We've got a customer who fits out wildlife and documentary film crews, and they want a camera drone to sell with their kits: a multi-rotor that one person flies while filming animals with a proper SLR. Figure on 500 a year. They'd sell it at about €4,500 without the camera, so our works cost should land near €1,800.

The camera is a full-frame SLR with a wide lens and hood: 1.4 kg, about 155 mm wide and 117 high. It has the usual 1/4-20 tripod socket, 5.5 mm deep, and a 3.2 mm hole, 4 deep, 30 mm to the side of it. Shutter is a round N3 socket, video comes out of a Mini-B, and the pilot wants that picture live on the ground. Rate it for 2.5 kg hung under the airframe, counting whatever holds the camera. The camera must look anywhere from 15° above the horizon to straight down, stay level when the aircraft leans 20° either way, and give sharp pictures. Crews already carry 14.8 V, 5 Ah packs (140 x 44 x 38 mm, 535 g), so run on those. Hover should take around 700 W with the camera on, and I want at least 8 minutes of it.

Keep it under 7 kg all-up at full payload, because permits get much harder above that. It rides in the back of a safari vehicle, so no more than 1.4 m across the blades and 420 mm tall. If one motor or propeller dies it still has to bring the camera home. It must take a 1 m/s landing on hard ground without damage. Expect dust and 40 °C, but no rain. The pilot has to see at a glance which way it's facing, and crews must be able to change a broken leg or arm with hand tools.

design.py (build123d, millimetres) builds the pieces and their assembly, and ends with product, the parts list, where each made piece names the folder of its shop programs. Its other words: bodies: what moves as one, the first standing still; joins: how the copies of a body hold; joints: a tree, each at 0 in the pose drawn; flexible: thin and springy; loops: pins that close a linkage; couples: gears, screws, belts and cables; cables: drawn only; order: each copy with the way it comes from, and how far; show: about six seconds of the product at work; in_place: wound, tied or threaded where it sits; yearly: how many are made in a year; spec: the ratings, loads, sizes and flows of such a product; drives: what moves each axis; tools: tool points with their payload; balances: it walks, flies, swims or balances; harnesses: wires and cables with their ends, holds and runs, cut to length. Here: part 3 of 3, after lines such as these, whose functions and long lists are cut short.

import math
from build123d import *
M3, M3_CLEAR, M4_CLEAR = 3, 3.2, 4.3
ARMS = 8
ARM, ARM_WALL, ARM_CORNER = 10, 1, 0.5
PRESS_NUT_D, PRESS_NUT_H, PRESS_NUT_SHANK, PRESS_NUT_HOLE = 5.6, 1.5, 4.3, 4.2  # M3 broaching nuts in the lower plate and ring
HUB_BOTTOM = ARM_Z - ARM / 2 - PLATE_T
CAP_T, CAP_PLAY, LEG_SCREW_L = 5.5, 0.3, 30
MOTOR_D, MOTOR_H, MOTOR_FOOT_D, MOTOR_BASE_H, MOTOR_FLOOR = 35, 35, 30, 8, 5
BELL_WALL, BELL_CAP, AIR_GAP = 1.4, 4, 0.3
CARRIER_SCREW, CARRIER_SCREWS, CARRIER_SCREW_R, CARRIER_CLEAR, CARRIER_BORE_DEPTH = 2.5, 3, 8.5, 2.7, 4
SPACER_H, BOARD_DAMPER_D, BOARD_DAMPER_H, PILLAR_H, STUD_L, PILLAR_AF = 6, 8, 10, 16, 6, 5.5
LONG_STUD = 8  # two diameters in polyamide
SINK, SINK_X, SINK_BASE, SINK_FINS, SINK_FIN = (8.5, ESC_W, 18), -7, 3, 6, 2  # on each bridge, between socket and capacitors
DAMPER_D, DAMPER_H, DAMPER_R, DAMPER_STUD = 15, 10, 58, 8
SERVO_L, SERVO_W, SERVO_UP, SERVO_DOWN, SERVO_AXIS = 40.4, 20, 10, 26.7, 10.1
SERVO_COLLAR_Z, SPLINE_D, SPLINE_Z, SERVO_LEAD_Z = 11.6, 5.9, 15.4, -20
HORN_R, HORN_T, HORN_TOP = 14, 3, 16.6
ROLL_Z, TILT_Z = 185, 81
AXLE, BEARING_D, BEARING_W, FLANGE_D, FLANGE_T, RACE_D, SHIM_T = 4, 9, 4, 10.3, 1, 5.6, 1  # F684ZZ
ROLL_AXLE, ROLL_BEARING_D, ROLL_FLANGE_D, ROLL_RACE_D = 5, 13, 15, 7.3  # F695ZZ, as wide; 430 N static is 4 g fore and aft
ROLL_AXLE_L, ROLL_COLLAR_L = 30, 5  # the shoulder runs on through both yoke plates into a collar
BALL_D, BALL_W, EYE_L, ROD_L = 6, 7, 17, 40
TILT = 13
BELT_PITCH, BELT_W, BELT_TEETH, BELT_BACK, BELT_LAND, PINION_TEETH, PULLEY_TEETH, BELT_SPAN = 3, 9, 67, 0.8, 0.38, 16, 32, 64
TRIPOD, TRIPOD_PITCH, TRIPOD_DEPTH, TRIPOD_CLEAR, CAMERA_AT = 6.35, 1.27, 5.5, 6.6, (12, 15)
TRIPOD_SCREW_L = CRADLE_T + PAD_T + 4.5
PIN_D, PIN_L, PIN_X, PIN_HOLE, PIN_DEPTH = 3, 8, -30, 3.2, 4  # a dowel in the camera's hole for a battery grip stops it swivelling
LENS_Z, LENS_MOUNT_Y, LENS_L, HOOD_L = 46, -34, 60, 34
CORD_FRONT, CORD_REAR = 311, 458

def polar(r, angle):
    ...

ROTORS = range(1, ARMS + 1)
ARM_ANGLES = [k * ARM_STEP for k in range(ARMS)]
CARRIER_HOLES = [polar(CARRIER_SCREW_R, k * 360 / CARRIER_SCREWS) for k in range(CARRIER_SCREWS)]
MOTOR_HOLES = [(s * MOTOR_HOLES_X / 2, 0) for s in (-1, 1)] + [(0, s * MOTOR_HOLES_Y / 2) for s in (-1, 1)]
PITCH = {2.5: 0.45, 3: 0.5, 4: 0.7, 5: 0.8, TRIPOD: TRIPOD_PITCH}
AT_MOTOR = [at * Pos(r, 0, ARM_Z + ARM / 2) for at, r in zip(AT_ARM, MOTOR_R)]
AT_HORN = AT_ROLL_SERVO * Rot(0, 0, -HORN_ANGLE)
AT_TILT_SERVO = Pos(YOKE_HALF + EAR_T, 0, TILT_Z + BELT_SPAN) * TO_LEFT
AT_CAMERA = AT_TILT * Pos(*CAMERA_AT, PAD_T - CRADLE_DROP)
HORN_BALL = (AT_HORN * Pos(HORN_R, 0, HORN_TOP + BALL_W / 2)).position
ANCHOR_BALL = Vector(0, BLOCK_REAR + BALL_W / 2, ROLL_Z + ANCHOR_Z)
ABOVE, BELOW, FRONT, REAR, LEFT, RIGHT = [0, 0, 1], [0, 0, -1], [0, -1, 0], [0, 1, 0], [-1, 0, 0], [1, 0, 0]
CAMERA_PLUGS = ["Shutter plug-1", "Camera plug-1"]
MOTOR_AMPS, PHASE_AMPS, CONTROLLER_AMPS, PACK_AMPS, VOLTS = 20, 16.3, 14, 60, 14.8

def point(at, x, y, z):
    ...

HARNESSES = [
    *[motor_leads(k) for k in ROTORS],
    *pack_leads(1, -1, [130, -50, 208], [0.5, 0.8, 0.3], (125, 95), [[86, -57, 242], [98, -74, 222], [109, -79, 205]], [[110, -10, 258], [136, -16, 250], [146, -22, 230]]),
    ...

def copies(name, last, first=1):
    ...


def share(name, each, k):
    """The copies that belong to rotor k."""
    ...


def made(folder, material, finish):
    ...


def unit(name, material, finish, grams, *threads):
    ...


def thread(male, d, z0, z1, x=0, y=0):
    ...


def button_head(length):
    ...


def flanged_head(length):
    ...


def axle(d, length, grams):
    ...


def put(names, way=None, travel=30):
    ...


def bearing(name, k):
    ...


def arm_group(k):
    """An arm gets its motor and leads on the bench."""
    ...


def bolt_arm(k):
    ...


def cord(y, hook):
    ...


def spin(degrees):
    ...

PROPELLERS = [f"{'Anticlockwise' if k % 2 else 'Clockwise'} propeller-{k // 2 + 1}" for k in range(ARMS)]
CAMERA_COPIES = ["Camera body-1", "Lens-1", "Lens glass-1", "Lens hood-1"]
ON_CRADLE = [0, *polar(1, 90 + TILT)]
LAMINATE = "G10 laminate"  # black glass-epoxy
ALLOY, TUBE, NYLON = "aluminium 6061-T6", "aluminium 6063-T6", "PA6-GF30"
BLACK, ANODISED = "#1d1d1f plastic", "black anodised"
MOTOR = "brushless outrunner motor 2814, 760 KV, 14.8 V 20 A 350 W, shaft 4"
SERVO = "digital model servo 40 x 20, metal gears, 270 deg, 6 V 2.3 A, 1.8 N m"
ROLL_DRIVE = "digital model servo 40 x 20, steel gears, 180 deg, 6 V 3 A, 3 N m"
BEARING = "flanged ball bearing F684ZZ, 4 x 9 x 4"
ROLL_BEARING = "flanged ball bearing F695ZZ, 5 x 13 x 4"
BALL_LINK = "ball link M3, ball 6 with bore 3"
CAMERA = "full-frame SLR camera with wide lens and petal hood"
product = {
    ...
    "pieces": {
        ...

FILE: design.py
        "Leg cap": made("leg_cap", NYLON, "#2b2c30 plastic"),
        "Propeller carrier": made("propeller_carrier", "aluminium 7075-T6", ANODISED),
        "Cone washer": made("cone_washer", ALLOY, "aluminium"),
        "Power distributor": made("power_distributor", "FR4", BLACK),
        "Motor controller": made("motor_controller", "FR4", "red plastic"),
        "Flight controller": made("flight_controller", "FR4", BLACK),
        "Navigation board": made("navigation_board", "FR4", "red plastic"),
        "Satellite board": made("satellite_board", "FR4", BLACK),
        "Damper plate": made("damper_plate", LAMINATE, BLACK),
        "Battery plate": made("battery_plate", LAMINATE, BLACK),
        "Cage post": made("cage_post", ALLOY, "red anodised"),
        "Roll block": made("roll_block", ALLOY, ANODISED),
        "Roll sleeve": made("roll_sleeve", ALLOY, "aluminium"),
        "Roll collar": made("roll_collar", ALLOY, "aluminium"),
        "Yoke plate": made("yoke_plate", LAMINATE, BLACK),
        "Yoke spacer": made("yoke_spacer", ALLOY, ANODISED),
        "Bearing block": made("bearing_block", ALLOY, ANODISED),
        "Servo block": made("servo_block", ALLOY, ANODISED),
        "Cradle": made("cradle", "aluminium 5052-H32", "aluminium"),
        "Tilt pulley": made("tilt_pulley", ALLOY, ANODISED),
        "Tilt spacer": made("tilt_spacer", ALLOY, "aluminium"),
        "Camera pad": made("camera_pad", "rubber EPDM", "black rubber"),
        "Motor base": unit(MOTOR, "aluminium", ANODISED, 13, *[thread(False, 3, 0, MOTOR_FLOOR, x, y) for x, y in MOTOR_HOLES]),
        "Motor stator": unit(MOTOR, "electrical steel", "steel", 27),
        "Motor windings": unit(MOTOR, "copper", "copper", 22),
        "Motor bearing": unit(MOTOR, "steel", "steel", 1),
        "Motor bell": unit(MOTOR, "aluminium and steel", ANODISED, 29, *[thread(False, CARRIER_SCREW, MOTOR_H, MOTOR_H - BELL_CAP, x, y) for x, y in CARRIER_HOLES]),
        "Motor magnets": unit(MOTOR, "neodymium", "nickel", 13),
        **{f"{hand} propeller": unit(f"propeller 12 x 4.5 inch, {hand.lower()}, balanced, bore 6 H7", NYLON, "#45474d plastic", 17) for hand in ("Clockwise", "Anticlockwise")},
        "Roll servo case": unit(ROLL_DRIVE, "pa6, glass-filled", BLACK, 63.8),
        "Roll servo output": unit(ROLL_DRIVE, "steel", "steel", 1.2, thread(False, 3, SPLINE_Z, SPLINE_Z - 6)),
        "Servo case": unit(SERVO, "pa6, glass-filled", BLACK, 58.8),
        "Servo output": unit(SERVO, "brass", "brass", 1.2, thread(False, 3, SPLINE_Z, SPLINE_Z - 6)),
        "Servo horn": unit(f"aluminium horn for a 25-tooth spline, M3 at {HORN_R}", "aluminium", ANODISED, 2, thread(False, 3, HORN_TOP, HORN_TOP - HORN_T, HORN_R)),
        "Servo pulley": unit("timing pulley HTD 3M, 16 teeth, 9 mm belt, 25-tooth spline bore", "aluminium", ANODISED, 4),
        "Tilt belt": {**unit("timing belt round-tooth 3 mm, 9 wide, endless, 201 long, 67 teeth", "rubber", "black rubber", 4), "flexible": True},
        "Link ball": unit(BALL_LINK, "brass", "brass", 0.8),
        "Link eye": unit(BALL_LINK, "PA6", BLACK, 0.5, {"male": False, "d": 3, "pitch": PITCH[3], "from": [EYE_L, 0, 0], "to": [EYE_L - 9, 0, 0]}),
        "Link rod": {"bought": f"ROD M3x{ROD_L}"},  # forms its own thread, 7 deep, in each polyamide eye, which locks it
        "Bearing outer ring": unit(BEARING, "steel", "steel", 0.9),
        "Bearing inner ring": unit(BEARING, "steel", "steel", 0.3),

        "Shim": unit("shim ring 4 x 6 x 1, stainless", "stainless steel", "stainless steel", 0.1),
        "Roll bearing outer ring": unit(ROLL_BEARING, "steel", "steel", 2.1),
        "Roll bearing inner ring": unit(ROLL_BEARING, "steel", "steel", 0.7),
        "Roll shim": unit("shim ring 5 x 8 x 1, stainless", "stainless steel", "stainless steel", 0.2),
        "Roll axle": axle(ROLL_AXLE, ROLL_AXLE_L, 7.1),
        "Left axle": axle(AXLE, 12, 2.5),
        "Right axle": axle(AXLE, 20, 3.3),
        "Safety loop": {**unit("braided aramid cord 1.5 mm, 1500 N, 250 long", "aramid twine", "black fabric", 0.4), "flexible": True},
        "Battery pack": unit("lithium polymer battery pack 4S 14.8 V 5000 mAh 30C, with AWG8 leads", "pouch cells in shrink film", "#b9bcc0 plastic", 535),
        "Battery strap": {**unit("hook-and-loop strap 16 x 400", "fabric", "#4a1c1a fabric", 5), "flexible": True},
        "Receiver": unit("radio control receiver 2.4 GHz, 5 V 0.05 A, sum signal", "circuit board in shrink film", "#3f8fd0 plastic", 5),
        "Servo regulator": unit("switching regulator module, 7 to 25 V in, 6 V 6 A out", "circuit board in shrink film", "red plastic", 9),
        "Buzzer": unit("buzzer 12 mm, 5 V 0.03 A, with leads", "ABS", BLACK, 2),
        "Patch aerial": unit("ceramic GPS patch antenna 25 x 25 x 4", "ceramic", "#e6b79c plastic", 9),
        "Video link": unit("video converter and 5.8 GHz transmitter with antenna, 7 to 20 V 0.3 A", "circuit board in a case", BLACK, 45),
        "Camera body": unit(CAMERA, "magnesium", "#202124 plastic", 950, thread(False, TRIPOD, 0, TRIPOD_DEPTH)),
        "Lens": unit(CAMERA, "PC and glass", "#26272a plastic", 390),
        "Lens glass": unit(CAMERA, "glass", "#0b1012 paint", 30),
        "Lens hood": unit(CAMERA, "PC", BLACK, 25),
        "Shutter plug": unit("angled N3 remote plug, three pins", "brass and PVC", BLACK, 2),
        "Camera plug": unit("angled USB Mini-B A/V plug", "brass and PVC", BLACK, 2),
        "Camera pin": {"bought": f"ISO2338 {PIN_D}x{PIN_L}"},
        "Tripod screw": unit(f"knurled camera screw 1/4-20 UNC x {TRIPOD_SCREW_L:g} with locking patch", "aluminium and steel", "aluminium", 7, thread(True, TRIPOD, 0, TRIPOD_SCREW_L)),
        "Power pin": unit("tinned brass solder pin 2 mm with collar, 35 A", "brass", "tin", 0.3),
        "Bus header": unit("pin header 1 x 2, pitch 2.54", "brass", BLACK, 0.1),
        "Motor socket": unit("MR60 socket, angled, for a board, 30 A", "brass in PA6", "yellow plastic", 3),
        "Thermal pad": unit("thermal pad of insulating silicone adhesive, neutral-curing (alkoxy), 2.8 W/mK, cured in place", "silicone", "grey rubber", 0.55),
        "Heat sink": unit("finned aluminium heat sink {} x {} x {}".format(*SINK), "aluminium", ANODISED, 5.8),
        "Mount damper": unit("rubber buffer mount 15 x 10 M4, stud 8 mm and tapped hole", "steel bonded to rubber", "black rubber", 6, thread(False, 4, 0, 5), thread(True, 4, DAMPER_H, DAMPER_H + DAMPER_STUD)),
        "Board damper": unit("rubber buffer mount 8 x 10 M3, stud 8 mm and tapped hole", "steel bonded to rubber", "black rubber", 1.6, thread(False, 3, 0, 5), thread(True, 3, BOARD_DAMPER_H, BOARD_DAMPER_H + LONG_STUD)),
        "Stack spacer": unit("male-female hexagon standoff M3 x 6 + 6, aluminium", "aluminium", ANODISED, 0.45, thread(False, 3, 0, 5), thread(True, 3, SPACER_H, SPACER_H + STUD_L)),
        "Board pillar": unit("male-female hexagon standoff M3 x 16 + 8, polyamide", "PA6", BLACK, 0.5, thread(False, 3, 0, LONG_STUD - 1), thread(True, 3, PILLAR_H, PILLAR_H + LONG_STUD)),
        **{name: unit("hexagon standoff M3 x 16, female-female, polyamide", "PA6", BLACK, 0.35, thread(False, 3, 0, PILLAR_H)) for name in ("Top pillar", "Pack stop")},
        "Dome post": unit("hexagon standoff M3 x 10, female-female, aluminium", "aluminium", ANODISED, 0.5, thread(False, 3, 0, ARM)),
        "Motor washer": unit("large washer ISO 7093 M3, 3.2 x 9 x 0.8", "steel", "blackened steel", 0.35),
        "Hub bolt": {"bought": "ISO4762 M3x16", "finish": "blackened steel"},
        "Carrier screw": {"bought": "ISO4762 M2.5x6", "finish": "blackened steel"},
        "Damper screw": {"bought": "ISO7380 M4x6"},
        **{name: button_head(6) for name in ("Dome post screw", "Stack screw", "Spline screw")},
        **{name: button_head(8) for name in ("Dome screw", "Upper post screw", "Lower post screw", "Front yoke screw", "Rear yoke screw")},
        **{name: button_head(10) for name in ("Block screw", "Stop screw", "Horn ball screw", "Pulley screw")},
        **{name: button_head(14) for name in ("Motor screw", "Anchor ball screw")},
        "Ring screw": button_head(16),
        "Tilt servo screw": flanged_head(8),
        "Roll servo screw": flanged_head(10),
        "Leg screw": flanged_head(LEG_SCREW_L),
        "Leg nut": unit("flanged nylon-insert lock nut M3", "steel", "zinc steel", 0.6, thread(False, M3, 0, 2.9)),
        **{name: unit("broaching nut M3 for laminate, hole 4.2", "steel", "zinc steel", 0.3, thread(False, M3, PRESS_NUT_H, -PRESS_NUT_H)) for name in ("Hub nut", "Ring nut")},
        "Axle nut": {"bought": "ISO10511 M3"},
        **{name: {"bought": "ISO10511 M4"} for name in ("Damper nut", "Roll nut")},
        "Propeller nut": {"bought": "ISO7040 M5"},
        "Board screw": {"bought": "ISO7380 M3x8", "finish": "stainless steel"},  # non-magnetic, near the compass
        "Axle washer": {"bought": "ISO7089 M3"},
        "Roll washer": {"bought": "ISO7089 M4"},
    },
    "bodies": {
        "frame": ["Hub plate-1"],
        **{f"rotor {k}": [f"Motor bell-{k}", f"Motor magnets-{k}", f"Propeller carrier-{k}", *share("Carrier screw", CARRIER_SCREWS, k),
                          PROPELLERS[k - 1], f"Cone washer-{k}", f"Propeller nut-{k}"] for k in ROTORS},
        "yoke": [*copies("Yoke plate", 2), *copies("Yoke spacer", 6), *copies("Bearing block", 2), "Servo block-1", *copies("Front yoke screw", 12), *copies("Rear yoke screw", 8),
                 "Roll servo case-1", "Servo case-1", *copies("Roll servo screw", 4), *copies("Tilt servo screw", 4), "Video link-1", "Tilt belt-1", "Roll axle-1", "Roll sleeve-1",
                 *copies("Roll shim", 2), "Roll collar-1", "Roll washer-1", "Roll nut-1", *copies("Roll bearing inner ring", 2), *copies("Bearing outer ring", 2)],
        "horn": ["Roll servo output-1", "Servo horn-1", "Spline screw-1", "Link ball-1", "Horn ball screw-1"],
        "link": ["Link rod-1", *copies("Link eye", 2)],
        "pinion": ["Servo output-1", "Servo pulley-1", "Spline screw-2"],
        "cradle": ["Cradle-1", "Tilt pulley-1", *copies("Pulley screw", 3), "Tilt spacer-1", "Shim-1", "Left axle-1", "Right axle-1", *copies("Axle washer", 2), *copies("Axle nut", 2),
                   *copies("Bearing inner ring", 2), "Camera pad-1", "Camera pin-1", "Tripod screw-1", *CAMERA_COPIES, *CAMERA_PLUGS],
    },
    "joins": [
        *[[f"Power pin-{2 * k - i}", board, "solder"] for k in ROTORS for i in (0, 1) for board in ("Power distributor-1", f"Motor controller-{k}")],
        *[[f"Bus header-{k}", board, "solder"] for k in ROTORS for board in ("Power distributor-1", f"Motor controller-{k}")],
        *[[f"Motor socket-{k}", f"Motor controller-{k}", "solder"] for k in ROTORS],
        *[[f"Thermal pad-{k}", f"{held}-{k}", "glue"] for k in ROTORS for held in ("Motor controller", "Heat sink")],
        *[[nut, plate, "press"] for name, plate in (("Hub nut", "Hub plate-1"), ("Ring nut", "Hub ring-1")) for nut in copies(name, 2 * ARMS)],
        # Every screw in a tapped metal hole or a broaching nut, but for the dome's and the camera's, has medium threadlocker; it is not listed as a join
        # Modules, patch and pad stick by double-sided tape, and the patch's feed pin is soldered too
        ["Receiver-1", "Power distributor-1", "glue"], ["Servo regulator-1", "Power distributor-1", "glue"], ["Patch aerial-1", "Satellite board-1", "glue"],
        ["Buzzer-1", "Damper plate-1", "glue"], ["Video link-1", "Yoke plate-1", "glue"], ["Camera pad-1", "Cradle-1", "glue"],
        *[[f"Battery strap-{k}", held, "tie"] for k in (1, 2) for held in (f"Battery pack-{k}", "Battery plate-1")],
        *[[loop, "Hub plate-1", "tie"] for loop in copies("Safety loop", 4)],
        *[[f"Roll bearing outer ring-{k}", "Roll block-1", "press"] for k in (1, 2)],
        *[[f"Bearing outer ring-{k}", f"Bearing block-{k}", "glue"] for k in (1, 2)],  # retaining compound with activator, on the bare, degreased seat
        ["Camera pin-1", "Cradle-1", "press"],
    ],
    "joints": [
        *[{"name": f"rotor {k}", "type": "hinge", "on": "frame", "moves": f"rotor {k}", "at": list((AT_MOTOR[k - 1] * Pos(0, 0, MOTOR_H / 2)).position), "axis": ABOVE} for k in ROTORS],
        {"name": "roll", "type": "hinge", "on": "frame", "moves": "yoke", "at": [0, 0, ROLL_Z], "axis": REAR, "range": [-25, 25]},
        # the full tilt is for flight: under 3 m and in any automatic descent the flight controller holds the camera level, and once the aircraft stands it allows 20 degrees down
        {"name": "tilt", "type": "hinge", "on": "yoke", "moves": "cradle", "at": [0, 0, TILT_Z], "axis": RIGHT, "range": [-20 - TILT, 90 - TILT]},
        {"name": "roll servo", "type": "hinge", "on": "yoke", "moves": "horn", "at": list((AT_HORN * Pos(0, 0, SERVO_UP)).position), "axis": REAR},
        {"name": "roll link", "type": "hinge", "on": "horn", "moves": "link", "at": list(HORN_BALL), "axis": REAR},  # a ball joint that works in one plane
        {"name": "tilt servo", "type": "hinge", "on": "yoke", "moves": "pinion", "at": list((AT_TILT_SERVO * Pos(0, 0, SERVO_UP)).position), "axis": RIGHT},
    ],
    "loops": [{"between": ["link", "frame"], "type": "ball", "at": list(ANCHOR_BALL), "axis": REAR}],
    "couples": [{"follows": "tilt servo", "drive": "tilt", "ratio": PULLEY_TEETH / PINION_TEETH, "between": ["Servo pulley-1", "Tilt pulley-1"], "belt": "Tilt belt-1"}],
    "drives": [
        # 760 rpm/V is 0.0126 N m/A: 20 A steady, 25 A briefly, at which the propeller turns 7200 rpm and lifts 17 N
        *[{"joint": f"rotor {k}", "by": [f"Motor base-{k}", f"Motor bell-{k}"], "rated": 0.25, "peak": 0.31, "speed": 43200} for k in ROTORS],
        {"joint": "roll", "by": ["Roll servo case-1", "Roll servo output-1"], "rated": 1.48, "peak": 4.4, "speed": 150},
        # the belt's ratio is 2; the servo's torque limit is set to the 1.5 N m that the belt bears
        {"joint": "tilt", "by": ["Servo case-1", "Servo output-1"], "rated": 1.2, "peak": 3, "speed": 150},
    ],
    "tools": [{"on": "Hub plate-1", "at": [0, 0, HUB_BOTTOM], "payload_kg": 2.5}],  # of which the mount and the camera take 1.9 kg
    "harnesses": HARNESSES,
    # Rails
    #   14.8 V: two 4S packs in parallel, 50 A in hover with the full payload, 112 A at rated torque, 162 A for seconds; pack leads and 120 A plugs to the distributor.
    #   The plugs are the isolator; a guarded switch on the transmitter stops every rotor.
    #   The packs are charged off the aircraft; the flight controller sounds the buzzer when they run low.
    #   The small branches are fused on the distributor. The motors have no fuses yet; each controller limits its own current.
    #   14.8 V from the distributor: eight controllers (solder pins, 14 A each), flight controller (bus lead, 0.3 A), servo regulator (2.5 A), video link (mount harness, 0.3 A).
    #   6 V, 6 A: servo regulator, through the flight controller's headers to the roll and tilt servos (mount harness, 3 and 2.3 A at stall).
    #   5 V, 1 A: converter on the flight controller; receiver and buzzer (their leads), navigation board (ribbon), satellite board (satellite lead).
    # Each rotor motor: its own controller, commanded over I2C, three leads inside the arm to a keyed plug; no encoder or brake. The camera has its own battery.
    # Two elastic cords of 0.04 N/mm, 250 and 400 long when free, take the play out of the mount; looking straight down they pull 5 and 4.5 N.
    # They are hooked on last; their hooks at the camera are left off
    "cables": [cord(-CORD_FRONT, point(AT_CAMERA, 0, LENS_MOUNT_Y - 51, LENS_Z + 36.5)), cord(CORD_REAR, point(AT_CAMERA, 40, 31, 78))],
    "order": [
        put("Hub plate-1"),
        put(copies("Hub nut", 16), BELOW),
        put(copies("Mount damper", 4), BELOW),
        put(copies("Damper nut", 4), ABOVE),
        *[arm_group(k) for k in ROTORS],
        {"group": "upper plate", "steps": [put("Upper hub plate-1"), put(copies("Stack screw", 4), BELOW), put(copies("Stack spacer", 4), ABOVE)]},
        put("@arm 1", ABOVE),  # held until it is bolted; the others slide in between the plates
        put("@upper plate", ABOVE),
        bolt_arm(1),
        *[step for k in (5, 3, 7, 2, 6, 4, 8) for step in (put(f"@arm {k}", [*polar(1, ARM_ANGLES[k - 1]), 0], 50), bolt_arm(k))],
        {"group": "lower ring", "steps": [put("Hub ring-1"), put(copies("Ring nut", 16), BELOW), put(copies("Dome post", 4), ABOVE), put(copies("Dome post screw", 4), BELOW)]},
        put("Upper hub ring-1", ABOVE),
        put("@lower ring", BELOW),
        put(copies("Ring screw", 16), ABOVE),
        put(copies("Leg cap", 8), ABOVE),
        put(copies("Leg screw", 16), ABOVE, 40),
        put(copies("Leg", 4), BELOW),
        put(copies("Leg nut", 16), BELOW, 10),
        *[{"group": f"controller {k}", "steps": [put(f"Motor controller-{k}"), put(f"Motor socket-{k}", ABOVE), put(f"Thermal pad-{k}", ABOVE), put(f"Heat sink-{k}", ABOVE)]} for k in ROTORS],
        {"group": "distributor", "steps": [
            put("Power distributor-1"), put(copies("Power pin", 16) + copies("Bus header", 8), ABOVE), *[put(f"@controller {k}", ABOVE) for k in ROTORS],
            put(["Receiver-1", "Servo regulator-1"], ABOVE)]},
        put("@distributor", ABOVE),
        put(copies("Board damper", 4), ABOVE),
        put("Flight controller-1", ABOVE),
        put(copies("Board pillar", 4), ABOVE),
        put("Navigation board-1", ABOVE),
        put(copies("Top pillar", 4), ABOVE),
        {"group": "satellite", "steps": [put("Satellite board-1"), put("Patch aerial-1", ABOVE)]},
        put("@satellite", ABOVE),
        put(copies("Board screw", 4), ABOVE),
        {"group": "cage", "steps": [put("Damper plate-1"), put(copies("Cage post", 8), BELOW), put(copies("Upper post screw", 8), ABOVE), put("Buzzer-1", BELOW)]},
        put("@cage", BELOW),
        put(copies("Damper screw", 4), BELOW),
        {"put": copies("Safety loop", 4), "in_place": "tied"},
        {"group": "roll block", "steps": [put("Roll block-1"), put(bearing("Roll bearing", 1), FRONT), put("Roll sleeve-1", REAR, 40), put(bearing("Roll bearing", 2), REAR)]},
        {"group": "left block", "steps": [put("Bearing block-1"), put(bearing("Bearing", 1), RIGHT), put("Left axle-1", LEFT), put("Tilt spacer-1", RIGHT)]},
        {"group": "right block", "steps": [put("Bearing block-2"), put(bearing("Bearing", 2), LEFT), put("Right axle-1", RIGHT, 40), put("Shim-1", LEFT)]},
        {"group": "cradle", "steps": [
            put("Cradle-1"), put("Camera pin-1", ON_CRADLE), put("Camera pad-1", ON_CRADLE), put("Tilt pulley-1", RIGHT), put(copies("Pulley screw", 3), LEFT),
            put("@left block", LEFT), put("Axle washer-1", RIGHT), put("Axle nut-1", RIGHT),
            put("Tilt belt-1", RIGHT),
            put("@right block", RIGHT), put("Axle washer-2", LEFT), put("Axle nut-2", LEFT)]},
        {"group": "battery plate", "steps": [put("Battery plate-1"), put(copies("Pack stop", 4), ABOVE), put(copies("Stop screw", 4), BELOW)]},
        {"group": "link", "steps": [put("Link rod-1"), put(["Link eye-1", "Link ball-1"], list((HORN_BALL - ANCHOR_BALL).normalized())),
                                    put(["Link eye-2", "Link ball-2"], list((ANCHOR_BALL - HORN_BALL).normalized()))]},
        {"group": "mount", "steps": [
            put("Yoke plate-1"),
            put([*copies("Yoke spacer", 6), "Servo block-1"], REAR),
            put("@cradle", REAR, 40),
            put(copies("Front yoke screw", 12), FRONT),
            put(["Servo case-1", "Servo output-1"], RIGHT, 40),
            put("Servo pulley-1", LEFT),  # hooked into the belt first, which does not pass over its flanges
            put("Spline screw-2", LEFT),
            put(copies("Tilt servo screw", 4), RIGHT, 40),  # the play in the ears tightens the belt
            put("Video link-1", REAR),
            put("Roll axle-1", FRONT, 45),
            put("Roll shim-1", REAR, 45),
            put("@roll block", REAR, 45),
            put("Roll shim-2", REAR),
            put("Yoke plate-2", REAR),
            put(copies("Rear yoke screw", 8), REAR),
            put("Roll collar-1", REAR),
            put("Roll washer-1", REAR),
            put("Roll nut-1", REAR),
            put(["Roll servo case-1", "Roll servo output-1"], REAR, 40),
            put(copies("Roll servo screw", 4), REAR),
            put("Servo horn-1", REAR),
            put("Spline screw-1", REAR),
            put("@link", REAR),
            put(["Horn ball screw-1", "Anchor ball screw-1"], REAR),
            put("@battery plate", ABOVE),
            put(copies("Block screw", 4), ABOVE)]},
        put("@mount", BELOW, 15),
        put(copies("Lower post screw", 8), BELOW),
        put(copies("Battery pack", 2), RIGHT, 160),
        {"put": copies("Battery strap", 2), "in_place": "wound"},
        {"group": "camera", "steps": [put(CAMERA_COPIES), put(CAMERA_PLUGS, RIGHT)]},
        {"put": ["@camera"], "path": [[PIN_DEPTH * v for v in ON_CRADLE], [0, *polar(90, 180 + TILT)]]},
        put("Tripod screw-1", [0, *polar(1, TILT - 90)], 12),
        put("Dome-1", ABOVE, 80),
        put(copies("Dome screw", 4), ABOVE),
        put(PROPELLERS, ABOVE),
        put(copies("Cone washer", 8), ABOVE),
        put(copies("Propeller nut", 8), ABOVE),
    ],
    "show": [
        {"move": {**spin(720), "tilt": -20 - TILT}, "seconds": 1.2, "steady": True},
        {"move": {**spin(1620), "roll": 20, "tilt": -TILT}, "seconds": 1.2, "steady": True},
        {"move": {**spin(2880), "roll": -20}, "seconds": 1.6, "steady": True},
        {"move": {**spin(3780), "roll": 0, "tilt": 20 - TILT}, "seconds": 1.2, "steady": True},
        {"move": {**spin(4320), "tilt": -TILT}, "seconds": 0.8, "steady": True},  # level for landing
    ],
    "spec": {"grams": 5100, "volts": VOLTS, "watts": 700, "size": [None, None, 364]},  # take-off mass, an estimate summed from its groups
}
